**Kick-off: folding six-rotor survey aircraft for crop mapping**

Agronomists, farm contractors and university field stations want to map crops with a multispectral camera, from an aircraft that one person can carry and repair. We will sell it from our catalogue, 200 a year.

**It must work with**
- The camera: 59 x 41 x 28 mm, 72 g, 5 V.
- Its sunlight sensor: 47 x 40 x 18 mm, 35 g, with open sky above the propellers.
- The field pack that customers own: 14.8 V, 6.6 Ah, 144 x 49 x 51 mm, 537 g.
- Our accessories, which clamp to two 10 mm rails at 60 mm centres.

**Targets**
- 695 mm between opposite motors, the class our autopilot settings are tuned for.
- Rails rated for 1.0 kg.
- A 12-minute mapping flight with the camera and no other load. Keeping about a quarter of the pack in reserve, that allows an average draw of 370 W.
- No more than 3.5 kg at take-off with pack and camera, before any other load.
- Hover with the full 1.0 kg on no more than 60% of full lift, for windy fields.
- Survive a landing at three times full weight, shared by both sides.
- Pack into 1,200 x 450 x 400 mm in an estate car, propellers on, without tools.
- Camera held straight down in a 30 degree bank, and able to look out to the horizon.
- Sun, dust and dew, 0 to 40 °C. No flying in rain.

**Cost.** Parts for the airframe and drives, without pack, camera and avionics, should stay under 900 euros.

**Means.** We are a small firm with a general machine shop, sheet-metal work, printers, a router, plastics moulding and forming, and an assembly bench. Our suppliers cover castings, extrusions, springs, composites, circuit boards, wire, coatings and catalogue hardware.

## Design

## What the field asks of the frame

At the brief's limits the aircraft weighs 3.5 + 1.0 = 4.5 kg, or 44 N. Hovering on 60% of full lift needs 44 / 6 / 0.6 = 12.2 N a rotor, so I design for 14 N. A landing at three times weight is 132 N, or 66 N a skid. The flight uses 370 W x 0.2 h = 74 Wh of the pack's 98 Wh.

## Getting a metre-wide aircraft into a car

Motors on a 695 mm circle stand 347.5 mm apart. With 330 mm propellers the span is 1,025 mm, which fits the car's length but not its width.

| Choice | Taken | Rejected, and why |
|---|---|---|
| Propeller | 13 inch, 17.5 mm between discs | 14 inch: 356 mm discs would overlap |
| Fold | Four arms swing level toward the side arms | Downward: the motors reach 307.5 + 23 mm below the arm axes and the antenna 114 mm above, about 445 mm in all, over the 400 mm height |
| Side arms | One fixed 628 mm tube through the hub | Two more folding arms: more joints, though 1,025 mm already fits |
| Top hub plate | The power board itself | Board plus plate: one more piece and more mass |
| Plate stock | Phenolic laminate | Woven carbon: lighter for the same stiffness, but dearer, and the cost aim decides |

The arms fold 56 degrees, which leaves 13.6 mm between motors. At 60 degrees the centres would be 40 mm apart and the 46.2 mm motors would collide.

## An arm that folds and still carries 14 N

Each 16 x 14 mm carbon tube is bonded into a forked nylon sleeve. The sleeve turns on a 5 mm spacer clamped between hub plates 22 mm apart. A clip 50 mm from the pivot holds the spread arm.

- Lift on the clip: 14 x 307.5 / 50 = 86 N. A solid upper prong passes it to the board, so the springy jaw below does not carry it.
- Tube at the clip: 14 x 257.5 = 3.6 N m over 166 mm³, or 22 MPa.
- The jaw should release at about 39 N, or 39 x 50 / 307.5 = 6.3 N at the motor. The motor's reaction is worth 0.28 / 0.3075 = 0.9 N there.

A second clip holds the folded arm. The same sleeve serves six joints and the same clip ten places, so two moulds cover 1,200 sleeves and 2,000 clips a year.

## Six direct drives

A 480 rpm/V winding gives 0.0199 N m/A. At full throttle 14 A makes 0.28 N m at about 6,100 rpm. Hover at 4.5 kg needs 0.28 x 7.4 / 14 = 0.15 N m, against 0.20 N m lasting. No reducer is needed.

I build each motor round a bought stator and magnet ring, so its foot and propeller boss suit this airframe. Two shielded 684 bearings carry a 4 mm shaft. The shaft is pressed into a bell seat 0.03 mm smaller, and this fit passes the lift to the shaft. A 1.5 mm steel ring carries flux between the magnets.

## Legs and the landing path

Each leg splays 20 degrees and folds another 70, to level. The skid lies 70 mm outboard of the pivot, so a landing turns the leg with 66 x 0.070 = 4.6 N m. A 5 mm ball-lock pin, 20.8 mm along the leg, takes 222 N across two cheeks.

The cheeks push up beside the side tube's outer clamp. A hinge block, screwed through the plate into the inner clamp, takes the pull: 66 x 63 / 53 = 78 N. The load therefore reaches the side tube as well as the 3 mm lower plate.

## Rails, pack and camera

The 10 x 8 mm carbon rails hang in grommets. With 1 kg at their front end and the gimbal, about 0.35 kg, on its front hangers, a 3 g landing gives each (30 x 59 + 10 x 40) / 2 = 1,085 N mm over 58 mm³, or 19 MPa. The gimbal's rear hangers sit behind the hub's front hangers, so it cannot slide off the nose. The pack tray slides for balance.

Three gimbal motors, each 0.03 N m lasting, hang on four rubber dampers:

- **Pitch:** the camera's centre lies 8 mm below the axis, and I allow 30 g more at the lens face, 22 mm below it. With the lenses level that is 72 x 8 + 30 x 22 = 1,236 g mm, or 0.012 N m.
- **Roll:** the same weights ask at most 0.013 N m. The camera sits 12 mm off the axis, so 72 g x 12 mm balances the pitch motor's 28 g x 30.75 mm.
- **Yaw:** the axis is vertical and carries no weight moment in level flight.

## Sky, compass and canopy

The sunlight sensor tops out at 337 mm, above propellers at 270 mm. The antenna with its compass stands on a bonded 6 mm carbon mast, away from the heavy leads. The autopilot sits on a 4 mm deck under a formed canopy.

## Materials and processes

At 200 aircraft a year a mould pays for pieces that occur four to ten times in each. Awkward single pieces are printed.

| Pieces | Material | Process and what it asks |
|---|---|---|
| Lower plate, deck, tray, cheeks, motor and gimbal plates | Phenolic laminate, 2 to 4 mm | Routed: flat, rounded inner corners |
| Power board | FR4, four heavy copper layers | Etched and routed |
| Sleeves, clips, motor mounts and caps, tees, tray eyes | PA6-GF30 | Moulded, with draft except on the 5 mm thick tray eyes; holes finished in jigs where needed |
| Skid pads | EPDM | Moulded round a core |
| Tube clamps, hinge blocks, rail hangers, roll housing | Aluminium 6061-T6 | Milled |
| Posts, mast ends, roll ring and cap, motor bases and bells | Aluminium 6061-T6 | Turned; windows milled |
| Shafts; flux rings | Stainless 303; steel S235 | Turned; shafts ground |
| Gimbal arms, mast bracket, propeller caps | Aluminium 5052-H32 | Laser-cut; roll arm bent once |
| Slot liner, sensor seat, camera holder and guard | PA12 | Printed from powder |
| Canopy | ASA | Vacuum formed, routed |
| Reflectors; pack pad and packing cradle | PET film; foam | Cut from sheet, the cradle glued up in layers |

Tubes, mast and propellers are bought in carbon. Bearings, gimbal motors, dampers, electronics and fasteners are also bought.

## Leads

10 AWG leads run from the pack through a power module to the board. An 18 AWG pair runs inside each arm to a 30 A controller under its motor. Leads pass each arm's pivot on the inside of the fold, so folding slackens them. Nylon covers the carbon edges where they enter. Camera leads hang in loops outside the gimbal; the roll and pitch leads need no such loops, since the hollow motor shafts guide them.

## Assembly and service

1. Fit clamps, arms, clips and hangers to the lower plate, then the legs.
2. Lay in the side tube and its liner, draw the leads through and close the hub with the board.
3. Fit mounts, controllers and motors.
4. Offer up tray, gimbal and collars, and push the rails through.
5. Add deck, mast, canopy and pack, with the propellers last.

The gimbal comes off when its leads are unplugged, the two ties that hold the camera leads to it cut, the collars and tray eyes slackened and the rails drawn back. The canopy lifts off after two screws, the sensor's plug and one cable tie.

## Check against the brief

| Target | Verdict |
|---|---|
| Camera, sensor, pack, rails | Met: 59.6 x 41.6 mm pocket and 5 V for the camera, sensor above the propellers, 156 x 74 mm tray for the pack, 10 mm rails at 60 mm |
| 695 mm class | Met: 2 x 347.5 mm |
| 1.0 kg on rails | Met in strength, 19 MPa in the rails, where such tube bears over 300; far forward it loads the front rotors, see below |
| 12 min at 370 W | To be tested. At 3.1 kg, shaft power is 6 x 179 x (5.1 / 14)^1.5 = 236 W and copper loss about 33 W, which leaves 100 W for the rest |
| 3.5 kg | Met on estimate: 2.7 kg budgeted, about 3.1 kg when pieces are added up; to be weighed |
| 60% of lift | Met on a charged pack: 44 / 84 = 52% at the mass limit, with the accessory near the balance point. Missed late in a flight: with a quarter left, about 14.8 V sags to 13.9 V, and 14 x (5,520 / 6,100)² = 11.5 N a rotor makes it 44 / 69 = 64%. Air at 40 °C is some 8% thinner than at 15 °C, which lowers full lift further. A winding with more rpm per volt must be worked out, with its current and heat, and the end of a flight tested |
| Landing at three times weight | To be tested |
| Packed size, no tools | Met: about 1,025 x 380 x 311 mm; clips and pins work by hand |
| Camera angles | Met: roll 45 degrees each way, pitch 15 degrees past down and level |
| Sun, dust, dew, 0 to 40 °C | To be tested; bearing shields are the motors' only seals |
| 900 euros | Not costed: prices at 200 a year must be added up before release; served by laminate plates, shared sleeves and clips, and the board as a plate |

Trade-offs I accept, except where I name a change:

- The arms have no lock pins, so a knock of 6.3 N at the motor folds them. In flight that swings one propeller into the next and can bring the aircraft down on someone. The need for an arm that stays spread is missed, and the aircraft must not be released before it is met: each spread arm must get a ball-lock pin through both hub plates, put in from below because the canopy covers the board, and pulled by hand like the legs'. Such a pin hangs by its balls alone, so its grip, what keeps it up in vibration and its place among the clips and leads have still to be worked out. The model lacks these arm pins.
- The mast's estimated resonance, 90 to 100 Hz, is crossed near full throttle. This stays open: a stiffer rod or a shorter mast must lift it above the rotors' top speed, which is 102 Hz now and will be higher with the faster winding.
- The flight supply has no fuse, because one that opened would stop all six motors.
- Sliding the pack 33 mm aft shifts only 18 kg mm, so a 1 kg accessory at the rails' front end adds 9.8 x 165 / (4 x 301) = 1.3 N to each front rotor, which then hovers at 62% of its lift. To keep within 60% there too on a charged pack, the aircraft must weigh at most 3.3 kg before the accessory, not 3.5: (4.3 x 9.8 / 6 + 1.3) / 14 = 59%. The estimated 3.1 kg is within that, but still has to be weighed. Even then the margin is gone once full lift falls to (4.1 x 9.8 / 6 + 1.3) / 0.6 = 13.3 N a rotor, and a pack with a quarter left gives only 11.5 N. The faster winding must make up for this too, and the test at the end of a flight must also show how far forward 1 kg may sit.
- With the legs folded the camera guard is the lowest point, so the packed aircraft rests in a shaped foam cradle, which comes in the box. The car's height leaves 400 - 311 = 89 mm for its floor. The model lacks the cradle, and its shape has still to be drawn.
- Nose-up braking beyond 15 degrees takes the camera off vertical.

design.py (build123d, millimetres) builds the pieces and their assembly, and ends with product, the parts list, where each made piece names the folder of its shop programs. Its other words: bodies: what moves as one, the first standing still; joins: how the copies of a body hold; joints: a tree, each at 0 in the pose drawn; stops: copies that meet at the end of a range; followers: pushed along until they touch; cables: drawn only; order: each copy with the way it comes from, and how far; show: about six seconds of the product at work; limbs: a latch, tab or flap that bends as part of its piece; carries: the load of its use; yearly: how many are made in a year; spec: the ratings, loads, sizes and flows of such a product; drives: what moves each axis; tools: tool points with their payload; balances: it walks, flies, swims or balances. Part 1 of 4:

FILE: design.py
"""Folding survey hexacopter, 695 mm class. +x is the nose; the skids stand on z = 0."""

import math
from functools import cache

from build123d import *


# ---------------------------------------------------------------- general
M2_CLEAR, M25_CLEAR, M3_CLEAR = 2.4, 2.8, 3.2
SHEET = 2  # every laminate plate but the hub's and the deck
SHEET_ALUMINIUM = "aluminium 5052-H32"
DRAFT = 1
SPLIT = 0.3  # each half of a clamp stops so far short of the tube's axis
LEAD_IN = 0.3
TUBE_CHAMFER = 0.4
WASHER_T = 0.5
HEAD_ROOM = 5  # counterbore for an M2.5 cap screw
TIE_W, TIE_T, TIE_HEAD = 2.5, 0.8, (3.2, 4, 4)  # cable tie
TIE_WAY = (3, 1.2)  # a tunnel for it

# ---------------------------------------------------------------- hub
MOTOR_R = 347.5
ARM_Z = 230
TUBE_D, TUBE_BORE = 16, 14
TUBE_END_R = 314
GAP = 22  # between the hub plates
BOARD_T = 1.6
LOWER_T = 3
LOWER_TOP = ARM_Z - GAP / 2
LOWER_Z = LOWER_TOP - LOWER_T
BOARD_Z = ARM_Z + GAP / 2
BOARD_TOP = BOARD_Z + BOARD_T
LOBE_R, LOBE_HALF = 101, 28
RECESS_R, RECESS_HALF = 95, 20
TAB_X, TAB_HALF = 116, 43  # the lower plate's ends, which carry the rail hangers
SIDE_WINDOW = [(44, -6), (58, -15), (70, -15), (73, -7), (73, 7), (70, 15), (58, 15), (44, 6)]
END_WINDOW = [(62, -8), (68, -16), (78, -12), (78, 12), (68, 16), (62, 8)]
LOWER_WINDOW_R = 24
LEG_WINDOW = [(46, -6), (58, -15), (70, -15), (73, -7), (71, 0), (48, 0)]  # leaves a wide strip for each leg
LEAD_HOLE = 20  # signal leads rise through the board's centre
ARM_PAD_R, ARM_PAD_SPREAD = 21, 3
PACK_PAD = (-46, 5)
AUX_PAD = (8, -31)
PACK_WIRE, ARM_WIRE, AUX_WIRE = 4, 2, 1.2  # plated holes
CLAMP_YS = (-97, -40, 40, 97)
CLAMP_W, CLAMP_T, CLAMP_SCREW = 27, 6, 10.75
DOWEL_D, DOWEL_L, DOWEL_SEAT, DOWEL_HOLE = 2, 6, 1.98, 2.1  # a dowel in each outer clamp clocks the side tube
WIRE_SLOT = (62, 11)  # in the top of the side tube
LINER_WAY, LINER_FLANGE, LINER_T = (60, 9), (67, 14), 1.2  # a nylon liner covers the slot's cut edges; an XT30 plug passes it
LINER_PLAY, LINER_SKIRT, LINER_FOOT, LINER_ROUND = 0.05, 0.8, 3.6, 0.6  # its skirt reaches past the tube's inner wall
SPACER_AT = (88, 10)
SPARE_HOLES, SPARE_CLAMP_Y = [(-69, 65), (-75, 38)], 76  # in the board, for accessories
POST_D, POST_TAP = 5, 6.5

# ---------------------------------------------------------------- folding joints
PIVOT_R, ARM_FOLD = 40, 56  # nearly parallel to the side arm; at 60 degrees the motors would collide
SLEEVE_HEEL, SLEEVE_MOUTH, SLEEVE_SEAT, SLEEVE_TOE = 7, 8, 11, 40  # the fork's end lies behind the pivot; its floor, the tube's stop and the toe before it
SLEEVE_W, SLEEVE_H, SLEEVE_CHAMFER, SLEEVE_SCREW = 24, GAP - 0.1, 6, 34
SLEEVE_BORE, SLEEVE_SLOPE = TUBE_D + 0.1, math.tan(math.radians(DRAFT / 2))
FORK_GAP, FORK_WAY, FORK_FLARE = 14, 11.6, 13.6  # the leads leave the tube through a flared nylon mouth that their plug can pass
PIVOT_D, PIVOT_BORE = 5, 5.1  # the sleeve turns on a smooth spacer, which takes the bolt's force
CLIP_T, CLIP_JAW, CLIP_WRAP, CLIP_ROOT, CLIP_LIP = 10, (2, 2.35, 2.8), 66, 155, 1.5  # the jaw thickens toward its root
CLIP_BORE, CLIP_PINCH = TUBE_D + 0.04, 0.12  # the jaw is sprung open so far by the tube
CLIP_TRAVEL = 1.1  # the jaw's tip opens 0.85 for the tube, and lands on the plate after so much
CLIP_HINGE, CLIP_SWING = (-7.6, -5.6), 5  # the jaw bends about its root by so many degrees
CLIP_BACK, CLIP_WEB, CLIP_FLANGE, CLIP_PRONG, CLIP_BOSS = 24, 2.8, 3, 3.5, (5.8, 6.6)
CLIP_SCREWS = (13.5, 20.5)
FLIGHT_CLIP, FOLDED_CLIP, LEG_CLIP = 50, 66, 48  # from the pivot
ARM_TUBE_L = TUBE_END_R - PIVOT_R - SLEEVE_SEAT

# ---------------------------------------------------------------- legs
LEG_Y, LEG_Z, LEG_SPLAY, LEG_FOLD = 86, 202, 20, 70
PAD_D, PAD_RIB_D, PAD_WAIST_D, PAD_L, PAD_END = 21, 18, 15.5, 22, 3
LEG_L = (LEG_Z - PAD_D / 2) / math.cos(math.radians(LEG_SPLAY))
SKID_D, SKID_BORE, SKID_L = 12, 10, 296
PAD_BORE, SKID_GROOVE = SKID_D - 0.6, SKID_D - 0.06
TEE_WALL, TEE_L, TEE_H, TEE_SEAT = 2, 36, 48, 7.5
TEE_BOLT, TEE_EAR, TEE_EAR_D, TEE_EAR_H, TEE_EAR_FLOOR = 31, (11, 31), 7, 6, 4
TEE_BOSS_H = 10.5
TEE_END_LEAN = 4  # cavity and core shut on each other at the tee's three mouths
TEE_WEB, TEE_WEB_T = [(8, 20), (13.5, 22), (14, 33), (11.5, 45), (8, 46)], 2.4  # a web blends each ear into the socket
TEE_PIN_D, TEE_PIN_L, SKID_HOLE = 3, 2, 3.2  # a pin in each half enters the skid
LEG_TUBE_L = LEG_L - SLEEVE_SEAT - TEE_SEAT
BLOCK_Y, BLOCK_ENDS, BLOCK_NECK, BLOCK_H = 60, (36.5, 70.5), 49, 7
BLOCK_SIDE, BLOCK_DROP, BLOCK_TOP = 7, 4, 6  # the block's screws
CHEEK_TAB_Y, CHEEK_TAB, CHEEK_LAND_Y = 80, 10, 93  # a landing presses the cheek up beside the outer clamp
LOCK_D, LOCK_PLAY = 5, 0.05
LOCK_GRIP = 30  # a stock ball-lock pin, whose balls come out well past the far cheek
LOCK_OUT = (SLEEVE_W + LOCK_D) / 2 + LOCK_PLAY
LOCK_AT = LOCK_OUT / math.tan(math.radians(LEG_FOLD / 2))  # the pin lies on the sleeve's flat: outside the spread leg, and under the folded one
FOLD_STOP = 24

# ---------------------------------------------------------------- motor mounts; x runs outward from the motor's axis
GRIP_X, GRIP_L, GRIP_W, GRIP_H, GRIP_SHOULDER, GRIP_CROWN = -53, 42, 30, 10.5, 4.5, 15
GRIP_BOLT, GRIP_FLOOR, GRIP_BOSS_H = (16.5, 11.2), 4, 9  # thread-forming screws grip three diameters deep
GRIP_POCKET = (25, 3.6, 3.6)  # cored beside the tube
GRIP_PIN_D, GRIP_PIN_L, GRIP_PIN_HOLE = 3, 1.2, 3.1  # a pin in the mount enters the tube and sets the motor upright
GRIP_GROOVES, GRIP_GROOVE = (-9, 5, 10), (10, 2, 0.6)
TRAY_SHAPE = [(-35, -12), (-26, -22), (30, -22), (44, -12), (44, 12), (30, 22), (-26, 22), (-35, 12)]
TRAY_BOTTOM, TRAY_TOP, TRAY_WALL, TRAY_LEAN = -7.5, 2.6, 1.6, 10
TRAY_SCREWS = [(x, y) for x in (-22, 27) for y in (-17.6, 17.6)]
TRAY_BOSS_D, TRAY_PILOT = 6, 2.1
LEAD_WAY = 11
NOSE_NOTCH = (13, -4.6)  # width and floor of the phase wires' way out
PLATE_HEEL = -29
TRAY_FLOOR = TRAY_BOTTOM + TRAY_WALL
TRAY_SLOT, TRAY_SLOT_XS, TRAY_SLOT_YS = (16, 3), (-9, 13), (10.8, 15.6)  # cooling air leaves on both sides of the speed controller
ESC, ESC_X, ESC_TAPE, PHASE_PITCH = (36, 17, 5), 19, (28, 12, 1), 4.5
ARM_PLUG, ARM_PLUG_X = (10.2, 5.2, 20), -16  # a mated XT30 pair
MOTOR_Z = TRAY_TOP + SHEET

# ---------------------------------------------------------------- motors
FOOT_D, FOOT_T, FOOT_PCD = 41, 3.5, 25
FOOT_VENT_D, FOOT_VENT_PCD = 8, 29  # in the motor plate, under the foot's windows
FOOT_WINDOW, FOOT_WINDOW_CORNER, FOOT_SPOKE_W, FOOT_WAY = (8.3, 19.3), 2.7, 6, 8  # four spokes carry the foot's screws
SHAFT_D, BEARING_D, BEARING_W, INNER_RING_D = 4, 9, 4, 5.6  # bearing 684
BEARING_SEAT = BEARING_D - 0.014  # N7
BEARING_TUBE_D, BEARING_TUBE_H, BEARING_SHOULDER_D = 12, 20.5, 7.5
STATOR_SEAT = BEARING_TUBE_D - 0.04
STATOR_D, STATOR_Z, STATOR_H, STATOR_SEAT_D, SLOTS, POLES = 40, 7, 8, 16, 24, 22
RING_BORE, RING_Z, RING_H, AIR_GAP = 43.2, 6.5, 9.5, 0.3
RING_WALL = 1.5  # carries the magnets' flux from pole to pole without saturating
BELL_D = RING_BORE + 2 * RING_WALL
RING_TOP = RING_Z + RING_H
BELL_SPIGOT, BELL_RIM, BELL_CONE_Z, BELL_ROOM_D = 1.2, 1.7, 24.5, 16
BOSS_D, PROP_Z = 19, 32.5
BOSS_GROOVE_Z, BOSS_GROOVE_W, BOSS_GROOVE_D = 27.5, 1.6, 18
SPOKES, SPOKE_W, BELL_WINDOW = 6, 3, (11.5, 19.6)
SHIM_T, E_CLIP_T, E_GROOVE_D = 0.5, 0.6, 3.2  # DIN 6799 3.2
COLLAR_D, COLLAR_T = 5.5, 0.5  # the bell is pressed home on the shaft's collar
SHAFT_SEAT = SHAFT_D - 0.03  # reamed H7 in the bell; this press fit hands the propeller's lift to the shaft
BELL_SEAT_Z = BEARING_TUBE_H + COLLAR_T
PROP_HUB_T, PROP_SCREW, PROP_CAP_T, PROP_TAP = 3.5, 6, 1.5, 7
PROP_BORE = SHAFT_D + 0.02  # the shaft centres the propeller
SHAFT_ENDS = (-2, PROP_Z + PROP_HUB_T + 1)
BLADE_NOSE, BLADE_TAIL, BLADE_CREST = 0.5, 0.25, 0.35
# radius, chord, blade angle, thickness, height of the underside below the crest
BLADE = [(2, 13, 0, 3.1, 0.2), (16, 16.5, 5, 3.2, 0.3), (30, 23, 20, 2.9, 0.8), (45, 32, 23, 2.7, 1), (62, 34, 20, 2.5, 1.3), (85, 30, 15, 2.2, 2),
         (115, 24, 11, 1.9, 3), (142, 18, 9, 1.5, 4), (157, 13, 8, 1.3, 4.6), (165, 6, 8, 1.1, 5)]
# arm direction: propeller's angle as parked, and its turn seen from above (1 is anticlockwise)
ROTORS = {30: (45, -1), 90: (172, 1), 150: (24, -1), 210: (63, 1), 270: (66, -1), 330: (105, 1)}

# ---------------------------------------------------------------- rails and pack
RAIL_D, RAIL_BORE, RAIL_Y, RAIL_ENDS = 10, 8, 30, (-130, 165)  # 10 mm payload rails at 60 mm centres
RAIL_L = RAIL_ENDS[1] - RAIL_ENDS[0]
HANGER_D, HANGER_BORE, HANGER_DROP, HANGER_T, HANGER_SCREW, HANGER_TAP = 21, 17, 13, 5, 7.5, 6.5
GROMMET_D, GROMMET_BORE, GROMMET_LIP = 20, 9.6, 2
GROMMET_L = HANGER_T + 2 * GROMMET_LIP
RAIL_STOP_D, RAIL_STOP_T = 15, 6  # on each rail one collar stands before the hub's rear hanger and one behind the gimbal's
RAIL_Z = LOWER_Z - HANGER_DROP
HUB_HANGER_X = 106
EYE_XS, EYE_DROP, EYE_WALL, EYE_T, EYE_STEM, EYE_FOOT = (-60, 20), 19, 2, 5, 5, 12  # the tray slides 33 aft, until its rear eyes meet the collars
EYE_TAP, EYE_SLIT, EYE_PINCH, EYE_LUGS = 7.5, 0.8, 9.7, (2, 5.4)
EYE_SLIT_DROP = 2.5  # the slit lies so far under the rail's axis, so that the lugs pass under the hinge blocks' screws
EYE_LUG_FACE = EYE_SLIT_DROP + EYE_SLIT / 2 + EYE_LUGS[0]
PACK, PACK_X = (144, 49, 51), -41
PACK_TRAY_ENDS, PACK_TRAY_HALF = (-119, 37), 37
PACK_TRAY_Z = RAIL_Z - EYE_DROP - SHEET
PACK_PAD_T = 3
PACK_Z = PACK_TRAY_Z - PACK_PAD_T - PACK[2]
STRAP_XS, STRAP_W, STRAP_T, BUCKLE = (-98, -24), 25, 1.5, (31, 10, 3)
PLUG, PLUG_PITCH, PACK_LEAD_D = (21, 10, 28), 11, 5  # a mated XT90 pair on 10 AWG leads
BALANCE_PLUG = (15, 4, 8)

# ---------------------------------------------------------------- deck, canopy, mast
# The rotors turn at 57 to 70 Hz in hover and at 102 Hz at most. The canopy sways on its posts and the deck at 140 Hz and more, and the mast at 90 Hz and more
DECK_T = 4
STOUT_POST_D = 8  # under the deck and under the canopy
DECK_POST_AT, DECK_POST_L = (56, 16), 10
DECK_Z = BOARD_TOP + DECK_POST_L
DECK_TOP = DECK_Z + DECK_T
DECK_SHAPE = [(-62, -20), (-50, -27), (-16, -27), (-11, -31), (11, -31), (16, -27), (50, -27), (62, -20)]
DECK_ZIGZAG, DECK_ZIGZAG_W = [(-11, 23.5), (-6, 27), (0, 24.5), (6, 27), (11, 23.5)], 2.6  # a strap slot in each ear
DECK_WINDOW, DECK_WINDOW_PITCH = (18, 24), 28  # under the autopilot
CANOPY_POST_XS, CANOPY_POST_L = (-37, 44), 55
CANOPY_Z, CANOPY_T, CANOPY_R = 257, 1.05, 3  # a 1.5 mm sheet thins to this
ROOF = DECK_TOP + CANOPY_POST_L + CANOPY_T - CANOPY_Z
# corners of the canopy's left half, above its rim
TAIL, HIP, CHEEK, CHIN = (-121, 33, 0), (-64, 70, 0), (62, 70, 0), (127, 16, 0)
TAIL_TOP, HIP_TOP, CHEEK_TOP, BROW = (-107, 24, 44), (-67, 49, 36), (48, 49, 36), (121, 11, 20)
ROOF_REAR, ROOF_FRONT = (-46, 22, ROOF), (53, 22, ROOF)
ARCH = (-56, 48, 5)  # the rim rises between these x
VENTS, VENT_W, VENT_L, VENT_SLANT = [(-29.5, 21), (-21.5, 23), (-13.5, 25)], 3, 19, -42
FILM_T, ADHESIVE = 0.5, 0.06
SUN_SENSOR, SUN_X, SEAT_H, SEAT_SCREW = (47, 40, 18), 11, 6, 14
SEAT_CHEEK, SEAT_CHEEK_T, SEAT_PLAY = [(-16, -2), (20, -2), (20, 4), (-8, 4)], 1.4, 0.3  # a cheek rises beside each flank of the sensor
TIE_BASE, TIE_SADDLE, TIE_SADDLE_L = (13, 13, 1.5), (5, 1), 7  # the sunlight sensor's lead lies on top of the stuck-on mount
TIE_MOUNT_H = TIE_BASE[2] + TIE_WAY[1] + TIE_SADDLE[1]
CANOPY_TIE_CROWN = [(2.5, 0), (0.9, 2.8), (-0.9, 2.8), (-2.5, 0)]
MAST_X, MAST_D, MAST_TOP = -127.5, 6, 326
MAST_SOCKET_D, MAST_FLANGE_D, MAST_FLANGE_T, MAST_PCD, MAST_FLOOR = 11, 26, 3, 19, 3
MAST_FOOT_H, MAST_HEAD_H = 26, 12
BRACKET_T = 3
MAST_Z = BOARD_TOP + BRACKET_T
GPS_D, GPS_H, GPS_LEAD_D, GPS_NUB = 44, 18, 3, (7, 9, 7)
MAST_TIES = (277, 306)

# ---------------------------------------------------------------- gimbal
YAW_X, PITCH_X, ROLL_Z = 135, 158, 88
GIMBAL_HANGER_XS = (HUB_HANGER_X - GROMMET_L, 146)  # the rear pair is threaded on behind the hub's front hangers, so the gimbal cannot slide off
HANG_PLATE_Z = RAIL_Z - HANGER_DROP - SHEET
HANG_PLATE = [(104, -10), (91, -18), (91, -38), (95, -42), (153, -42), (165, -30), (182, -30)]
GIMBAL_POST_AT, GIMBAL_POST_L = (23, 10), 29
DAMPER_AT, DAMPER_GAP, DAMPER_D, DAMPER_NECK = (31, 22), 12, 14, 7
UPPER_DAMPED_Z = HANG_PLATE_Z - GIMBAL_POST_L - SHEET
LOWER_DAMPED_Z = UPPER_DAMPED_Z - DAMPER_GAP - SHEET
GM_D, GM_L, GM_BASE, GM_BORE, GM_SQUARE, GM_TAP = 28, 15.5, 4, 5, 10, 3.8  # gimbal motor: four M2 on a 10 mm square
BUSH_BORE, BUSH_LENGTHS, BUSH_FLANGE = 4.2, (2.8, 4.8), (6.5, 0.6)  # guards the leads at each metal hole
GIMBAL_ARM_T, GIMBAL_PAD_D, GIMBAL_ARM_W = 3, 22, 14
YAW_ARM_Z = LOWER_DAMPED_Z - GM_L - GIMBAL_ARM_T
CAN_D, CAN_BORE, CAN_X, CAN_L = 32, 29, 97, 20
CAN_NOTCH = (3, 8.5)  # the roll motor's lead leaves on the far side
STEM_T, STEM_W, STEM_SCREW, STEM_TIE_Z = 9, 14, 3.5, 117
BLUE_L, BLUE_SPIGOT, BLUE_RECESS, END_CAP_L, END_CAP_SPIGOT = 8, 5, 27, 13, 3
BLUE_SPIGOT_D, BLUE_TAP, END_CAP_SPIGOT_D = CAN_BORE - 0.06, 4, BLUE_RECESS - 0.08
END_CAP_SCREWS, END_CAP_SINK = [(-10, 0), (10, 0)], 4.5
ROLL_FACE_X = CAN_X + BLUE_SPIGOT + GM_L
CAMERA_Y, PITCH_FACE_Y = -12, 35  # the camera lies off the roll axis, to balance the pitch motor
PITCH_BASE_Y = CAMERA_Y + PITCH_FACE_Y + GM_L
CAMERA, CAMERA_TOP, CAMERA_PLAY = (41, 59, 28), 6, 0.3  # its top lies so far above the pitch axis
HOLDER_WALL, HOLDER_LUG, GUARD_H, GUARD_RIM, GUARD_GAP = 2.4, 25, 9, 3, 0.6
HOLDER_WINDOW, HOLDER_WINDOW_Y = (30, 12), 20
SADDLE, SADDLE_L, SADDLE_RISE, BRIDGE_T = (6.4, 1.4), 8, 2, 1.5  # the camera's leads are laid on an open saddle over the pitch axis and tied down
SADDLE_Y, SADDLE_Z = -HOLDER_WINDOW_Y, CAMERA_TOP + HOLDER_WALL + SADDLE_RISE
LEAD_NOTCH, LEAD_NOTCH_Z, LEAD_DIVE = 9, 1, 50  # the leads dive to their plugs through a notch in the holder's front edge, which passes close to the yaw motor
CAMERA_TIE_CROWN = [(3.2, 2), (2.3, 2.8), (1.3, 2.8), (-3.2, 1.5)]  # the tie's way over the three leads

# ---------------------------------------------------------------- bought electronics
CAMERA_PLUG, USB_TONGUE, USB_SOCKET = (18, 9, 6), (5, 6.9, 1.84), (5, 6.9, 1.8)  # micro-USB B; the socket springs on the tongue
CAMERA_PLUG_AT, HOST_PLUG_AT, SUN_PLUG_AT, SUN_LID_H = (-17, -16), (-17, -7), (-10, 8), 4
ANGLED_PLUG_L, RADIO_PLUG_L, USB_LEAD_D = 7, 9, 2.8
GIMBAL_BOX, IMU_BOX, IMU_X = (36, 36, 13), (20, 16, 7), 6
SH_PITCH, SH_T, SH_L, SH_DEPTH, SH_KEY, SH_GRIP = 1, 2.8, 5, 3, 0.7, 0.02  # JST SH housing; the socket springs on it
# The gimbal controller's side sockets: poles, place along x, and the side that each opens to
GIMBAL_SOCKETS = {"yaw": (3, 0, -1), "roll": (3, 9, 1), "pitch": (3, 0, 1), "sensor": (4, -9, 1)}
AUTOPILOT, AUTOPILOT_X = (66, 44, 15), sum(CANOPY_POST_XS) / 2  # midway between the canopy's posts
POWER_MODULE, POWER_MODULE_X = (24, 20, 11), -104


# ================================================================ helpers
def polar(r, degrees, across=0):
    """The point at r along that direction, and across to its left."""
    c, s = math.cos(math.radians(degrees)), math.sin(math.radians(degrees))
    return r * c - across * s, r * s + across * c


def corners(x, y):
    return [(i * x, j * y) for i in (-1, 1) for j in (-1, 1)]


def both_sides(half):
    return [*half, *[(x, -y) for x, y in reversed(half)]]


def rounded(points, radius):
    """A polygon with all corners rounded."""
    area = sum(a[0] * b[1] - b[0] * a[1] for a, b in zip(points, [*points[1:], points[0]]))
    with BuildSketch() as sketch:
        Polygon(*(points if area > 0 else points[::-1]), align=None)
        if radius:
            fillet(sketch.vertices(), radius)
    return sketch.sketch


def turned(points):
    """The half section (radius, z) of a round piece."""
    return Plane.XZ * rounded(points, 0)


def spun(window, degrees):
    return [polar(x, degrees, y) for x, y in window]


UP = (Align.CENTER, Align.CENTER, Align.MIN)
DOWN = (Align.CENTER, Align.CENTER, Align.MAX)
FOLDING = [a for a in ROTORS if a % 180 != 90]


def fold_way(arm):
    """1 if that arm folds anticlockwise, toward its side arm."""
    return 1 if arm % 180 < 90 else -1


def clip_place(arm, folded):
    """A clip opens toward the middle of its arm's swing."""
    way = fold_way(arm)
    along = Pos(*polar(PIVOT_R, arm), ARM_Z) * Rot(0, 0, arm + way * ARM_FOLD * folded) * Pos(FOLDED_CLIP if folded else FLIGHT_CLIP, 0, 0)
    return along * Rot(0, 0, 90 * (-way if folded else way)) * Rot(90, 0, 0)


def clip_screws(arm, folded):
    return [tuple((clip_place(arm, folded) * Pos(-u, 0, 0)).position)[:2] for u in CLIP_SCREWS]


CLIP_HOLES = [p for arm in FOLDING for folded in (0, 1) for p in clip_screws(arm, folded)]
CLAMP_HOLES = [(s * CLAMP_SCREW, y) for y in CLAMP_YS for s in (-1, 1)]
DOWEL_SPOTS = [(0, CLAMP_YS[0]), (0, CLAMP_YS[-1])]
PIVOT_HOLES = [polar(PIVOT_R, arm) for arm in FOLDING]
HUB_HOLES = CLIP_HOLES + CLAMP_HOLES + corners(*SPACER_AT)
WIRE_HOLES = {PACK_WIRE: [PACK_PAD, (PACK_PAD[0], -PACK_PAD[1])], AUX_WIRE: [AUX_PAD, (-AUX_PAD[0], AUX_PAD[1])],
              ARM_WIRE: [polar(ARM_PAD_R, arm, s * ARM_PAD_SPREAD) for arm in ROTORS for s in (1, -1)]}
HUB_SHAPE = [polar(r, a + turn, side) for a in range(0, 360, 60) for r, turn, side in
             ((RECESS_R, 0, -RECESS_HALF), (RECESS_R, 0, RECESS_HALF), (LOBE_R, 30, -LOBE_HALF), (LOBE_R, 30, LOBE_HALF))]
HUB_WINDOWS = [spun(SIDE_WINDOW if a % 180 else END_WINDOW, a) for a in range(0, 360, 60)]
GM_HOLES = corners(GM_SQUARE / 2, GM_SQUARE / 2)
FOOT_HOLES = [polar(FOOT_PCD / 2, a) for a in range(45, 360, 90)]
MAST_HOLES = [polar(MAST_PCD / 2, a) for a in range(45, 360, 90)]
GRIP_BOLTS = [(GRIP_X + x, y) for x, y in corners(*GRIP_BOLT)]


# ================================================================ hub
def make_power_board():
    """The top hub plate; its copper feeds the six arms."""
    with BuildPart() as board:
        extrude(rounded(HUB_SHAPE, 2), BOARD_T)
        for window in HUB_WINDOWS:
            extrude(rounded(window, 3), BOARD_T, mode=Mode.SUBTRACT)
        Hole(LEAD_HOLE / 2)
        with Locations(*HUB_HOLES, *corners(*DECK_POST_AT), *both_sides(SPARE_HOLES), *corners(CLAMP_SCREW, SPARE_CLAMP_Y)):
            Hole(M25_CLEAR / 2)
        with Locations(*PIVOT_HOLES):
            Hole(M3_CLEAR / 2)
        for bore, spots in WIRE_HOLES.items():
            with Locations(*spots):
                Hole(bore / 2)
    return board.part


def make_lower_plate():
    lobe = [polar(LOBE_R, 30, LOBE_HALF), polar(RECESS_R, 60, -RECESS_HALF), polar(RECESS_R, 60, RECESS_HALF), (LOBE_HALF, LOBE_R)]
    quarter = [(TAB_X, TAB_HALF - 6), (TAB_X - 6, TAB_HALF), polar(LOBE_R, 30, -8), *lobe]
    with BuildPart() as plate:
        extrude(rounded(both_sides(quarter + [(-x, y) for x, y in reversed(quarter)]), 2), LOWER_T)
        for window in HUB_WINDOWS[::3] + [[(i * x, j * y) for x, y in spun(LEG_WINDOW, 60)] for i, j in corners(1, 1)]:
            extrude(rounded(window, 3), LOWER_T, mode=Mode.SUBTRACT)
        extrude(rounded([polar(LOWER_WINDOW_R, a) for a in range(0, 360, 60)], 5), LOWER_T, mode=Mode.SUBTRACT)
        with BuildSketch():
            with Locations(*corners((GAP + SHEET) / 2, CHEEK_TAB_Y)):
                SlotOverall(CHEEK_TAB + 5, SHEET + 0.2, rotation=90)
        extrude(amount=LOWER_T, mode=Mode.SUBTRACT)
        with Locations(*DOWEL_SPOTS):
            Hole(DOWEL_HOLE / 2)
        with Locations(*HUB_HOLES, *corners(BLOCK_TOP, BLOCK_Y), *corners(HUB_HANGER_X, RAIL_Y - HANGER_SCREW), *corners(HUB_HANGER_X, RAIL_Y + HANGER_SCREW)):
            Hole(M25_CLEAR / 2)
        with Locations(*PIVOT_HOLES):
            Hole(M3_CLEAR / 2)
    return plate.part


def make_tube(d, bore, length):
    with BuildPart() as tube:
        Cylinder(d / 2, length, align=UP)
        Hole(bore / 2)
    return tube.part


def make_carbon_tube(d, bore, length):
    """A length of stock tube with a lead-in at both ends."""
    with BuildPart() as tube:
        Cylinder(d / 2, length, align=UP)
        chamfer(tube.edges().filter_by(GeomType.CIRCLE), TUBE_CHAMFER)
        Hole(bore / 2)
    return tube.part


def make_side_tube():
    """Both side arms in one length, along x; their leads leave at its middle."""
    with BuildPart() as tube:
        with Locations(Plane.YZ.offset(-TUBE_END_R)):
            add(make_carbon_tube(TUBE_D, TUBE_BORE, 2 * TUBE_END_R))
        with BuildSketch():
            SlotOverall(*WIRE_SLOT)
        extrude(amount=TUBE_D, mode=Mode.SUBTRACT)
        with Locations(*[(y, 0) for x, y in DOWEL_SPOTS]):
            Cylinder(DOWEL_HOLE / 2, TUBE_D, align=DOWN, mode=Mode.SUBTRACT)
        with Locations(*[(s * (MOTOR_R + GRIP_X), 0) for s in (-1, 1)]):
            Cylinder(GRIP_PIN_HOLE / 2, TUBE_D, align=DOWN, mode=Mode.SUBTRACT)
    return tube.part


def make_slot_liner():
    """Bonded into the side tube's slot, so that the leads touch only rounded nylon where they turn into the conductive carbon."""
    r = TUBE_D / 2
    with BuildPart() as liner:
        with BuildSketch(Plane.XY.offset(LINER_FOOT)):
            SlotOverall(*LINER_FLANGE)
        extrude(amount=r)
        Cylinder(r + LINER_PLAY, 2 * LINER_FLANGE[0], rotation=(0, 90, 0), mode=Mode.SUBTRACT)
        with BuildSketch(Plane.XY.offset(LINER_FOOT)):
            SlotOverall(*[size - 2 * LINER_PLAY for size in WIRE_SLOT])
        extrude(amount=r)
        with BuildSketch(Plane.YZ):
            Circle(r + LINER_T)
            Circle(TUBE_BORE / 2 - LINER_SKIRT, mode=Mode.SUBTRACT)
        extrude(amount=LINER_FLANGE[0], both=True, mode=Mode.INTERSECT)
        with BuildSketch():
            SlotOverall(*LINER_WAY)
        extrude(amount=TUBE_D, mode=Mode.SUBTRACT)
        fillet([edge for edge in liner.edges(Select.NEW) if edge.bounding_box().size.X > 1], LINER_ROUND)
    return liner.part


def hinged_tube(length):
    """An arm or leg along x from its pivot, with the hole for the sleeve's screw."""
    with BuildPart() as tube:
        with Locations(Plane.YZ.offset(SLEEVE_SEAT)):
            add(make_carbon_tube(TUBE_D, TUBE_BORE, length))
        with Locations(Pos(SLEEVE_SCREW, 0, 0) * Rot(-90, 0, 0)):
            Cylinder(1.3, TUBE_D, align=UP, mode=Mode.SUBTRACT)
    return tube.part


def make_arm_tube():
    with BuildPart() as tube:
        add(hinged_tube(ARM_TUBE_L))
        with Locations((MOTOR_R + GRIP_X - PIVOT_R, 0)):
            Cylinder(GRIP_PIN_HOLE / 2, TUBE_D, align=DOWN, mode=Mode.SUBTRACT)
    return tube.part


def make_leg_tube():
    with BuildPart() as tube:
        add(hinged_tube(LEG_TUBE_L))
        with Locations(Pos(LEG_L - TEE_BOLT, 0, 0) * Rot(-90, 0, 0)):
            Cylinder(M25_CLEAR / 2, 2 * TUBE_D, mode=Mode.SUBTRACT)
    return tube.part


def make_tube_clamp(hole):
    """Half a clamp round the side tube, whose axis is z; its flat back bears on a hub plate."""
    with BuildPart() as clamp:
        with BuildSketch():
            with Locations((0, SPLIT)):
                Rectangle(CLAMP_W, GAP / 2 - SPLIT, align=(Align.CENTER, Align.MIN))
            Circle(TUBE_D / 2, mode=Mode.SUBTRACT)
        extrude(amount=CLAMP_T / 2, both=True)
        with Locations(*[Pos(s * CLAMP_SCREW, 0, 0) * Rot(90, 0, 0) for s in (-1, 1)]):
            Cylinder(hole / 2, 2 * GAP, mode=Mode.SUBTRACT)
    return clamp.part


def make_upper_clamp():
    return make_tube_clamp(M25_CLEAR)


def make_lower_clamp():
    with BuildPart() as clamp:
        add(make_tube_clamp(2.5))
        with Locations(Rot(90, 0, 0)):
            Cylinder(DOWEL_SEAT / 2, 2 * GAP, mode=Mode.SUBTRACT)
    return clamp.part


def make_post(length, d=POST_D):
    """A round spacer with M2.5 in both ends; short ones are tapped through."""
    r = d / 2
    with BuildPart() as post:
        revolve(turned([(0, 0), (r - LEAD_IN, 0), (r, LEAD_IN), (r, length - LEAD_IN), (r - LEAD_IN, length), (0, length)]), Axis.Z)
        Cylinder(1.25, POST_TAP, align=UP, mode=Mode.SUBTRACT)
        with Locations((0, 0, length)):
            Cylinder(1.25, POST_TAP, align=DOWN, mode=Mode.SUBTRACT)
    return post.part


def make_hub_spacer():
    return make_post(GAP)


def make_deck_post():
    return make_post(DECK_POST_L, STOUT_POST_D)


def make_canopy_post():
    return make_post(CANOPY_POST_L, STOUT_POST_D)


def make_gimbal_post():
    return make_post(GIMBAL_POST_L)


def sleeve_body():
    """A socket along z, and behind it a fork round the pivot."""
    w, h, c, reach = SLEEVE_W / 2, SLEEVE_H / 2, SLEEVE_CHAMFER, SLEEVE_HEEL + SLEEVE_MOUTH
    section = Plane.XY.offset(SLEEVE_MOUTH) * rounded(both_sides([(-w, h - c), (c - w, h), (w - c, h), (w, h - c)]), 0)
    gap, spread, nose = FORK_GAP / 2, reach * SLEEVE_SLOPE, SLEEVE_HEEL / 2
    with BuildPart() as body:
        extrude(section, reach, dir=(0, 0, -1), taper=DRAFT / 2)
        extrude(Plane.XZ * rounded([(-w, SLEEVE_MOUTH), (-SLEEVE_HEEL, -nose), (-nose, -SLEEVE_HEEL), (nose, -SLEEVE_HEEL), (SLEEVE_HEEL, -nose), (w, SLEEVE_MOUTH)], 0), GAP, both=True, mode=Mode.INTERSECT)
        extrude(Plane.YZ * rounded([(-gap, SLEEVE_MOUTH), (-gap - spread, -SLEEVE_HEEL), (gap + spread, -SLEEVE_HEEL), (gap, SLEEVE_MOUTH)], 0), GAP, both=True, mode=Mode.SUBTRACT)
        extrude(section, SLEEVE_TOE - SLEEVE_MOUTH, dir=(0, 0, 1), taper=DRAFT / 2)
        with BuildSketch(Plane.XZ):
            with BuildLine():
                RadiusArc((FORK_FLARE / 2, SLEEVE_MOUTH), (FORK_WAY / 2, SLEEVE_SEAT), 5.5)
                Polyline((FORK_WAY / 2, SLEEVE_SEAT), (0, SLEEVE_SEAT), (0, SLEEVE_MOUTH), (FORK_FLARE / 2, SLEEVE_MOUTH))
            make_face()
        revolve(axis=Axis.Z, mode=Mode.SUBTRACT)
    return body.part


def sleeve_socket(seat, mouth):
    """The tube's room, so wide at its two ends, with a lead-in."""
    lip = SLEEVE_BORE / 2 + 2 * LEAD_IN
    with BuildPart() as socket:
        revolve(turned([(0, SLEEVE_SEAT), (seat / 2, SLEEVE_SEAT), (mouth / 2, SLEEVE_TOE - lip + mouth / 2), (lip, SLEEVE_TOE), (0, SLEEVE_TOE)]), Axis.Z)
    return socket.part


def make_pivot_sleeve():
    """A tube is bonded in along z, clocked by the tip of a screw along x; the pivot runs along y, clear of the tube."""
    with BuildPart() as sleeve:
        add(sleeve_body())
        add(sleeve_socket(SLEEVE_BORE, SLEEVE_BORE), mode=Mode.SUBTRACT)
        with Locations(Rot(90, 0, 0)):
            Cylinder(PIVOT_BORE / 2, 2 * SLEEVE_H, mode=Mode.SUBTRACT)
        with Locations(Pos(0, 0, SLEEVE_SCREW) * Rot(0, 90, 0)):
            Cylinder(1.25, SLEEVE_W, align=UP, mode=Mode.SUBTRACT)
    return sleeve.part


def sleeve_flat(along):
    """How far the sleeve's drafted side lies from the tube's axis."""
    return SLEEVE_W / 2 - (along - SLEEVE_MOUTH) * SLEEVE_SLOPE


CLIP_SCREW_PLACES = [Pos(-u, s * GAP / 2, 0) * Rot(90 * s, 0, 0) for u in CLIP_SCREWS for s in (-1, 1)]


def clip_section():
    """An H-shaped back, open toward +x. The solid prong above hands the arm's lift to the board; the jaw below is the spring."""
    r, top = CLIP_BORE / 2, GAP / 2
    notch, notch_x = top - CLIP_FLANGE, -(r + CLIP_WEB + top - CLIP_FLANGE)
    mouth, lip = polar(r - CLIP_PINCH, -CLIP_WRAP), polar(CLIP_LIP, -25)
    tip = (mouth[0] + lip[0], mouth[1] + lip[1])
    back = [polar(r + CLIP_JAW[0], -95), polar(r + CLIP_JAW[1], -(85 + CLIP_ROOT) / 2), polar(r + CLIP_JAW[2], 5 - CLIP_ROOT)]
    heel = (back[2][0] - 1.1, back[2][1] - 0.3)
    with BuildSketch() as section:
        with BuildLine():
            ThreePointArc((0, r), (-r, 0), polar(r, 225))
            TangentArc(polar(r, 225), mouth, tangent=polar(1, -45))
            Polyline(mouth, tip, (tip[0], CLIP_TRAVEL - top), back[0])
            ThreePointArc(*back)
            RadiusArc(back[2], heel, -0.6)
            Polyline(heel, (heel[0] - 0.5, -top), (-CLIP_BACK, -top), (-CLIP_BACK, -notch), (notch_x, -notch))
            ThreePointArc((notch_x, -notch), (notch_x + notch, 0), (notch_x, notch))
            Polyline((notch_x, notch), (-CLIP_BACK, notch), (-CLIP_BACK, top), (CLIP_PRONG, top), (CLIP_PRONG, r + 1), (CLIP_PRONG - 2, r), (0, r))
        make_face()
    return section.sketch


def clip_body():
    """The jaw gives 85 N/mm and lets the tube go at about 39 N, which is 6.3 N at the motor."""
    top = GAP / 2
    with BuildPart() as body:
        extrude(clip_section(), CLIP_T / 2, taper=DRAFT / 2)
        mirror(about=Plane.XY)
        floor = Plane.XY.offset(1) * rounded([(-11.5, top - 1.6), (-8.8, 5), (-4.2, top - 1.6)], 0.7)  # the prong's root is cored from both faces
        mirror(extrude(floor, CLIP_T / 2, taper=-DRAFT, mode=Mode.SUBTRACT), about=Plane.XY, mode=Mode.SUBTRACT)
        with Locations(*CLIP_SCREW_PLACES):
            Cylinder(CLIP_BOSS[0] / 2, CLIP_BOSS[1], rotation=(0, 0, 90), align=UP)
    return body.part


def make_clip():
    with BuildPart() as clip:
        add(clip_body())
        with Locations(*CLIP_SCREW_PLACES):
            Cylinder(1.25, GAP / 2, align=UP, mode=Mode.SUBTRACT)
    return clip.part


# ================================================================ legs
def on_leg(along, out, fold=0):
    """A point of the cheek, from the leg's pivot; x is outboard and y up."""
    return polar(along, LEG_SPLAY + fold - 90, out)


LOCK_HOLE = on_leg(LOCK_AT, LOCK_OUT)
STOP_HOLE = on_leg(FOLD_STOP, sleeve_flat(FOLD_STOP) + POST_D / 2, LEG_FOLD)
LEG_CLIP_HOLES = [on_leg(LEG_CLIP, -u) for u in CLIP_SCREWS]
CHEEK_HOLES = [STOP_HOLE, *[(BLOCK_Y - LEG_Y + s * BLOCK_SIDE, LOWER_Z - BLOCK_DROP - LEG_Z) for s in (-1, 1)]]


def make_leg_cheek():
    top, tab, heel, land, ear = LOWER_Z - LEG_Z, CHEEK_TAB_Y - LEG_Y, BLOCK_NECK - LEG_Y, CHEEK_LAND_Y - LEG_Y, STOP_HOLE[1] + 4
    (lock_x, lock_y), tab_top = LOCK_HOLE, top + LOWER_T + 0.5
    shape = [(heel, top), (heel, top - 9), (-14, -8), (-8, -26), on_leg(LEG_CLIP - 5, -CLIP_BACK - 1), on_leg(LEG_CLIP + 5, -CLIP_BACK - 1), on_leg(LEG_CLIP + 5, 4),
             (lock_x + 8, lock_y - 7), (lock_x + 8, ear), (FOLD_STOP - 4, ear), (FOLD_STOP - 8, top - 3), (land + 1.5, top - 3), (land + 0.5, top),
             (tab + CHEEK_TAB / 2, top), (tab + CHEEK_TAB / 2, tab_top), (tab - CHEEK_TAB / 2, tab_top), (tab - CHEEK_TAB / 2, top)]
    with BuildPart() as cheek:
        extrude(rounded(shape, 1.1), SHEET)
        extrude(rounded([on_leg(11, -6), on_leg(39, -10), on_leg(39, 2), on_leg(11, 2)], 3), SHEET, mode=Mode.SUBTRACT)
        Hole(M3_CLEAR / 2)
        with Locations(*CHEEK_HOLES, *LEG_CLIP_HOLES):
            Hole(M25_CLEAR / 2)
        with Locations(LOCK_HOLE):
            Hole(LOCK_D / 2 + 0.05)
    return cheek.part


BLOCK_HEAD_HOLES = [(s * CLAMP_SCREW, CLAMP_YS[2] - BLOCK_Y) for s in (-1, 1)]


def block_outline():
    (head, tail), neck, wide = [y - BLOCK_Y for y in BLOCK_ENDS], BLOCK_NECK - BLOCK_Y, CLAMP_SCREW + 3
    half = [(wide, head), (wide, neck - 6), (GAP / 2, neck - 2), (GAP / 2, tail)]
    with BuildSketch() as outline:
        add(rounded([*half, *[(-x, y) for x, y in reversed(half)]], 0))
        fillet(outline.vertices().group_by(Axis.Y)[2], 5.5)
        fillet(outline.vertices().group_by(Axis.Y)[0], 2)
    return outline.sketch


def make_hinge_block():
    """Stands between a leg's cheeks. Its head is screwed through the plate into the side tube's inner clamp, which takes the pull of a landing."""
    with BuildPart() as block:
        extrude(block_outline(), BLOCK_H / 2, both=True)
        with Locations(*BLOCK_HEAD_HOLES):
            Hole(M25_CLEAR / 2)
        with Locations((-BLOCK_TOP, 0), (BLOCK_TOP, 0)):
            Hole(1.25)
        with Locations(*[Pos(i * GAP / 2, j * BLOCK_SIDE, BLOCK_H / 2 - BLOCK_DROP) * Rot(0, -90 * i, 0) for i, j in corners(1, 1)]):
            Cylinder(1.25, POST_TAP, align=UP, mode=Mode.SUBTRACT)
    return block.part


TEE_EARS = [(s * TEE_EAR[0], TEE_EAR[1]) for s in (-1, 1)]


def tee_body():
    """The skid runs along x and the leg along y. Nothing stands out below the skid's barrel, which clears the ground by 2.5."""
    r = TUBE_D / 2 + TEE_WALL
    with BuildPart() as body:
        revolve(rounded([(0, 0), (SKID_D / 2 + 1, 0), (r, TEE_SEAT - 1), (r, TEE_H + 1), (0, TEE_H + 1)], 0), Axis.Y)
        Cylinder(SKID_D / 2 + TEE_WALL, TEE_L + 2, rotation=(0, 90, 0))
        with BuildSketch(Plane.XY.offset(SPLIT)):
            with Locations((0, TEE_H)):
                Rectangle(TEE_L, 2 * TEE_H, align=(Align.CENTER, Align.MAX))
        extrude(amount=2 * r, taper=TEE_END_LEAN, mode=Mode.INTERSECT)
        extrude(Plane.XY.offset(SPLIT) * rounded([*TEE_WEB, *[(-x, y) for x, y in reversed(TEE_WEB)]], 0), TEE_WEB_T, taper=2 * DRAFT)
        for spots, d, h in ((TEE_EARS, TEE_EAR_D, TEE_EAR_H), ([(0, TEE_BOLT)], 6.5, TEE_BOSS_H)):
            with Locations(*[(x, y, SPLIT) for x, y in spots]):
                Cone(d / 2 + 0.2, d / 2, h - SPLIT, align=UP)
        with Locations((*TEE_EARS[0], TEE_EAR_FLOOR)):
            Cone(HEAD_ROOM / 2, HEAD_ROOM / 2 + 0.2, r, align=UP, mode=Mode.SUBTRACT)
    return body.part


def tee_moulding():
    with BuildPart() as tee:
        add(tee_body())
        Cylinder(SKID_GROOVE / 2, 2 * TEE_L, rotation=(0, 90, 0), mode=Mode.SUBTRACT)
        with Locations((0, 0, SKID_D / 2 - TEE_PIN_L)):
            Cone(TEE_PIN_D / 2 - 0.1, TEE_PIN_D / 2, TEE_PIN_L + 0.5, align=UP)
        with BuildSketch(Plane.XZ.offset(-TEE_SEAT)):
            Circle(TUBE_D / 2)
        extrude(amount=-TEE_H, mode=Mode.SUBTRACT)
        with Locations(TEE_EARS[0], (0, TEE_BOLT)):
            Hole(M25_CLEAR / 2)
    return tee.part


def make_tee_half():
    """Two alike make a tee: each one's ear screw goes into the other's tapped ear."""
    with BuildPart() as tee:
        add(tee_moulding())
        with Locations(TEE_EARS[1]):
            Hole(1.25)
    return tee.part


def make_skid():
    with BuildPart() as skid:
        add(make_carbon_tube(SKID_D, SKID_BORE, SKID_L))
        with Locations(Pos(0, 0, SKID_L / 2) * Rot(90, 0, 0)):
            Cylinder(SKID_HOLE / 2, 2 * SKID_D, mode=Mode.SUBTRACT)
    return skid.part


def pad_body():
    rib, waist, r = PAD_RIB_D / 2, PAD_WAIST_D / 2, PAD_D / 2
    half = [(waist, 0), (rib, 1), (rib, 4.5), (waist, 5.5), (waist, 6.5), (r - 0.8, 7.3), (r, 8.5)]
    with BuildPart() as body:
        revolve(turned([(0, 0), *half, *[(x, PAD_L - z) for x, z in reversed(half)], (0, PAD_L)]), Axis.Z)
    return body.part


def make_skid_pad():
    with BuildPart() as pad:
        add(pad_body())
        with Locations((0, 0, PAD_END)):
            Cylinder(PAD_BORE / 2, PAD_L, align=UP, mode=Mode.SUBTRACT)
    return pad.part

# ================================================================ motor mounts
def grip_body(side):
    """Half of the mount's tube clamp, above (1) or below (-1) the arm's axis."""
    with BuildPart() as body:
        for z, length, width in ((SPLIT, GRIP_L, GRIP_W), (GRIP_SHOULDER, GRIP_L - 0.4, GRIP_W - 0.4), (GRIP_H, GRIP_L - 2, GRIP_CROWN)):
            with BuildSketch(Plane.XY.offset(side * z)):
                with Locations((GRIP_X, 0)):
                    Rectangle(length, width)
        loft(ruled=True)
        with BuildSketch(Plane.XY.offset(side * GRIP_H)):
            with Locations(*[(GRIP_X + x, 0) for x in GRIP_GROOVES]):
                SlotOverall(*GRIP_GROOVE[:2], rotation=90)
        extrude(amount=-side * GRIP_GROOVE[2], mode=Mode.SUBTRACT)
    return body.part


def grip_pockets(side):
    with BuildPart() as pockets:
        with BuildSketch(Plane.XY.offset(side * SPLIT)):
            with Locations(*[(GRIP_X, s * GRIP_BOLT[1]) for s in (-1, 1)]):
                RectangleRounded(*GRIP_POCKET[:2], 1.2)
        extrude(amount=side * GRIP_POCKET[2], taper=2 * DRAFT)
        fillet(pockets.edges().group_by(Axis.Z)[-1 if side > 0 else 0], 0.7)
    return pockets.part


def cap_body():
    with BuildPart() as body:
        add(grip_body(1))
        with Locations(*[(x, y, GRIP_FLOOR) for x, y in GRIP_BOLTS]):
            Cone(HEAD_ROOM / 2, HEAD_ROOM / 2 + 0.2, GRIP_H, align=UP, mode=Mode.SUBTRACT)
    return body.part


def make_mount_cap():
    with BuildPart() as cap:
        add(cap_body())
        add(grip_pockets(1), mode=Mode.SUBTRACT)
        with Locations((GRIP_X, 0, 0)):
            Cylinder(TUBE_D / 2, 2 * GRIP_L, rotation=(0, 90, 0), mode=Mode.SUBTRACT)
        with Locations(*GRIP_BOLTS):
            Hole(M25_CLEAR / 2)
    return cap.part


def mount_body():
    with BuildPart() as body:
        add(grip_body(-1))
        rim = Plane.XY.offset(-SPLIT) * rounded(TRAY_SHAPE, 0)
        extrude(rim, -SPLIT - TRAY_BOTTOM, dir=(0, 0, -1), taper=TRAY_LEAN)
        extrude(rim, TRAY_TOP + SPLIT, dir=(0, 0, 1))
        with Locations((PLATE_HEEL - 2, 0, -SPLIT)):
            Box(GRIP_L, 2 * GRIP_W, GRIP_H, align=(Align.MAX, Align.CENTER, Align.MIN), mode=Mode.SUBTRACT)
        with Locations(*[(x, y, -GRIP_SHOULDER) for x, y in GRIP_BOLTS]):
            Cone(TRAY_BOSS_D / 2, TRAY_BOSS_D / 2 + 0.1, GRIP_BOSS_H - GRIP_SHOULDER, align=DOWN)
    return body.part


def make_motor_mount():
    """The clamp's lower half and the tray that carries the motor plate and hides the speed controller."""
    nose, depth = max(x for x, y in TRAY_SHAPE), TRAY_TOP - TRAY_FLOOR
    with BuildPart() as room:
        with BuildSketch(Plane.XY.offset(TRAY_TOP)) as mouth:
            add(rounded(TRAY_SHAPE, 0))
            offset(amount=-TRAY_WALL, kind=Kind.INTERSECTION)
            fillet(mouth.vertices(), 3)
        extrude(amount=-depth, taper=TRAY_LEAN - 2)
        fillet(room.edges().group_by(Axis.Z)[0], 0.8)
    with BuildPart() as mount:
        add(mount_body())
        add(grip_pockets(-1), mode=Mode.SUBTRACT)
        add(room.part, mode=Mode.SUBTRACT)
        with Locations(*[(x, y, TRAY_FLOOR) for x, y in TRAY_SCREWS]):
            Cone(TRAY_BOSS_D / 2 + 0.2, TRAY_BOSS_D / 2, depth, align=UP)
        with Locations(*[(x, y, TRAY_TOP) for x, y in TRAY_SCREWS]):
            Cylinder(TRAY_PILOT / 2, depth - 1, align=DOWN, mode=Mode.SUBTRACT)
        with BuildSketch(Plane.YZ.offset(TUBE_END_R - MOTOR_R)):
            Circle(TUBE_D / 2)
        extrude(amount=-2 * GRIP_L, mode=Mode.SUBTRACT)
        with BuildSketch(Plane.YZ.offset(TUBE_END_R - MOTOR_R)):  # the tube stops on the step to the leads' way
            Circle(LEAD_WAY / 2)
            Rectangle(LEAD_WAY, TUBE_D, align=(Align.CENTER, Align.MIN))
        extrude(amount=2 * TRAY_WALL, mode=Mode.SUBTRACT)
        with BuildSketch(Plane.XY.offset(NOSE_NOTCH[1])):
            with Locations((nose, 0)):
                Rectangle(5 * TRAY_WALL, NOSE_NOTCH[0])
        extrude(amount=depth, taper=-3 * DRAFT, mode=Mode.SUBTRACT)
        with BuildSketch(Plane.XY.offset(TRAY_BOTTOM)):
            with Locations(*[(x, s * y) for x in TRAY_SLOT_XS for y in TRAY_SLOT_YS for s in (-1, 1)]):
                SlotOverall(*TRAY_SLOT)
        extrude(amount=TRAY_WALL, mode=Mode.SUBTRACT)
        with Locations((GRIP_X, 0, GRIP_PIN_L - TUBE_D / 2)):
            Cone(GRIP_PIN_D / 2, GRIP_PIN_D / 2 - 0.05, GRIP_PIN_L + 0.5, align=DOWN)
        with Locations(*GRIP_BOLTS):
            Cone(TRAY_PILOT / 2 - 0.05, TRAY_PILOT / 2 + 0.05, GRIP_BOSS_H, align=DOWN, mode=Mode.SUBTRACT)
    return mount.part


def make_motor_plate():
    with BuildPart() as plate:
        extrude(rounded(both_sides([(PLATE_HEEL, -17.5), *TRAY_SHAPE[1:4]]), 2), SHEET)
        Hole(5)
        with PolarLocations(FOOT_VENT_PCD / 2, 4):  # under the motor's vents
            Hole(FOOT_VENT_D / 2)
        with Locations(*FOOT_HOLES):
            Hole(M3_CLEAR / 2)
        with Locations(*TRAY_SCREWS):
            Hole(M25_CLEAR / 2)
    return plate.part


# ================================================================ motors and propellers
def foot_windows():
    with BuildSketch() as windows:
        Circle(FOOT_WINDOW[1])
        Circle(FOOT_WINDOW[0], mode=Mode.SUBTRACT)
        with PolarLocations(FOOT_D / 4, len(FOOT_HOLES), 45):
            Rectangle(FOOT_D / 2, FOOT_SPOKE_W, mode=Mode.SUBTRACT)
        fillet(windows.vertices(), FOOT_WINDOW_CORNER)
    return windows.sketch


def make_motor_base():
    seat, tube, foot, c, top = BEARING_SEAT / 2, STATOR_SEAT / 2, FOOT_D / 2, LEAD_IN, BEARING_TUBE_H
    outside = [(foot - c, 0), (foot, c), (foot, FOOT_T - c), (foot - c, FOOT_T), (STATOR_SEAT_D / 2, FOOT_T), (STATOR_SEAT_D / 2, STATOR_Z), (tube, STATOR_Z), (tube, top - c), (tube - c, top)]
    inside = [(seat + c, top), (seat, top - c), (seat, top - BEARING_W), (BEARING_SHOULDER_D / 2, top - BEARING_W), (BEARING_SHOULDER_D / 2, BEARING_W), (seat, BEARING_W), (seat, c), (seat + c, 0)]
    with BuildPart() as base:
        revolve(turned(outside + inside), Axis.Z)
        with Locations(*FOOT_HOLES):
            Hole(1.5)
        extrude(foot_windows(), FOOT_T, mode=Mode.SUBTRACT)
        with Locations((FOOT_VENT_PCD / 2, 0, 0)):  # one window is open to the rim, for the phase wires
            Box(FOOT_D, FOOT_WAY, FOOT_T, align=(Align.MIN, Align.CENTER, Align.MIN), mode=Mode.SUBTRACT)
    return base.part


def bell_windows():
    with BuildSketch() as windows:
        Circle(BELL_WINDOW[1])
        Circle(BELL_WINDOW[0], mode=Mode.SUBTRACT)
        with PolarLocations(BELL_D / 4, SPOKES):
            Rectangle(BELL_D / 2, SPOKE_W, mode=Mode.SUBTRACT)
        fillet(windows.vertices(), 2.2)
    return windows.sketch


BELL_SPIGOT_R = RING_BORE / 2 - 0.02
BELL_OUTSIDE = [(BELL_SPIGOT_R - LEAD_IN, RING_TOP - BELL_SPIGOT), (BELL_SPIGOT_R, RING_TOP - BELL_SPIGOT + LEAD_IN), (BELL_SPIGOT_R, RING_TOP), (BELL_D / 2, RING_TOP),
                (BELL_D / 2, RING_TOP + BELL_RIM), (BOSS_D / 2, BELL_CONE_Z), (BOSS_D / 2, PROP_Z - 0.5), (BOSS_D / 2 - 0.5, PROP_Z)]
BELL_INSIDE = [(BELL_ROOM_D / 2, BELL_SEAT_Z), (BELL_WINDOW[0] - 1, BELL_SEAT_Z), (RING_BORE / 2 - 1.1, RING_TOP + 1), (RING_BORE / 2 - 1.1, RING_TOP - BELL_SPIGOT)]


def make_bell():
    """The spoked rotor top with the propeller's boss; the shaft is oiled and pressed in."""
    bore = SHAFT_SEAT / 2
    with BuildPart() as bell:
        revolve(turned([*BELL_OUTSIDE, (bore, PROP_Z), (bore, BELL_SEAT_Z + LEAD_IN), (bore + LEAD_IN, BELL_SEAT_Z), *BELL_INSIDE[1:]]), Axis.Z)
        with BuildSketch(Plane.XY.offset(BOSS_GROOVE_Z)):
            Circle(BOSS_D)
            Circle(BOSS_GROOVE_D / 2, mode=Mode.SUBTRACT)
        extrude(amount=BOSS_GROOVE_W, mode=Mode.SUBTRACT)
        extrude(bell_windows(), PROP_Z, mode=Mode.SUBTRACT)
        with Locations((-PROP_SCREW, 0, PROP_Z), (PROP_SCREW, 0, PROP_Z)):
            Cylinder(1.5, PROP_TAP, align=DOWN, mode=Mode.SUBTRACT)
    return bell.part


def make_flux_ring():
    return make_tube(BELL_D, RING_BORE, RING_H)


E_GROOVE = (-SHIM_T - E_CLIP_T - 0.05, -SHIM_T)


def make_motor_shaft():
    (low, high), r, c, g = SHAFT_ENDS, SHAFT_D / 2, LEAD_IN, E_GROOVE_D / 2
    collar = [(r, BEARING_TUBE_H), (COLLAR_D / 2, BEARING_TUBE_H), (COLLAR_D / 2, BELL_SEAT_Z), (r, BELL_SEAT_Z)]
    with BuildPart() as shaft:
        revolve(turned([(0, low), (r - c, low), (r, low + c), (r, E_GROOVE[0]), (g, E_GROOVE[0]), (g, E_GROOVE[1]), (r, E_GROOVE[1]), *collar, (r, high - c), (r - c, high), (0, high)]), Axis.Z)
    return shaft.part


def blade_section(r, chord, angle, thickness, height, hand):
    """A flat-bottomed aerofoil whose leading edge lies toward hand * y."""
    def at(share, rise):
        y, z = polar((BLADE_CREST - share) * chord, angle)
        return r, hand * y, height + z + rise
    back = [at(0, BLADE_NOSE), at(0.12, 0.75 * thickness + 0.25 * BLADE_NOSE), at(BLADE_CREST, thickness), at(0.7, 0.6 * thickness + 0.4 * BLADE_TAIL), at(1, BLADE_TAIL)]
    with BuildLine() as line:
        Spline(*back)
        Polyline(back[-1], at(1, 0), at(0, 0), back[0])
    return Face(line.wire())


@cache
def blade(hand):
    with BuildPart() as body:
        loft([blade_section(*row, hand) for row in BLADE])
    return body.part


def make_propeller(hand):
    """13 x 5.5 inch, with a bore for the 4 mm shaft and two M3 holes 12 mm apart."""
    with BuildPart() as prop:
        Cone(BOSS_D / 2, BOSS_D / 2 - 0.1, PROP_HUB_T, align=UP)
        with PolarLocations(0, 2):
            add(blade(hand))
        Hole(PROP_BORE / 2)
        with Locations((-PROP_SCREW, 0), (PROP_SCREW, 0)):
            Hole(M3_CLEAR / 2)
    return prop.part


def make_propeller_cw():
    return make_propeller(-1)


def make_propeller_ccw():
    return make_propeller(1)


def make_propeller_cap():
    with BuildPart() as cap:
        Cylinder(BOSS_D / 2, PROP_CAP_T, align=UP)
        Hole(SHAFT_D / 2 + 0.1)
        with Locations((-PROP_SCREW, 0), (PROP_SCREW, 0)):
            Hole(M3_CLEAR / 2)
    return cap.part


# ================================================================ rails and pack tray
def make_rail():
    return make_carbon_tube(RAIL_D, RAIL_BORE, RAIL_L)
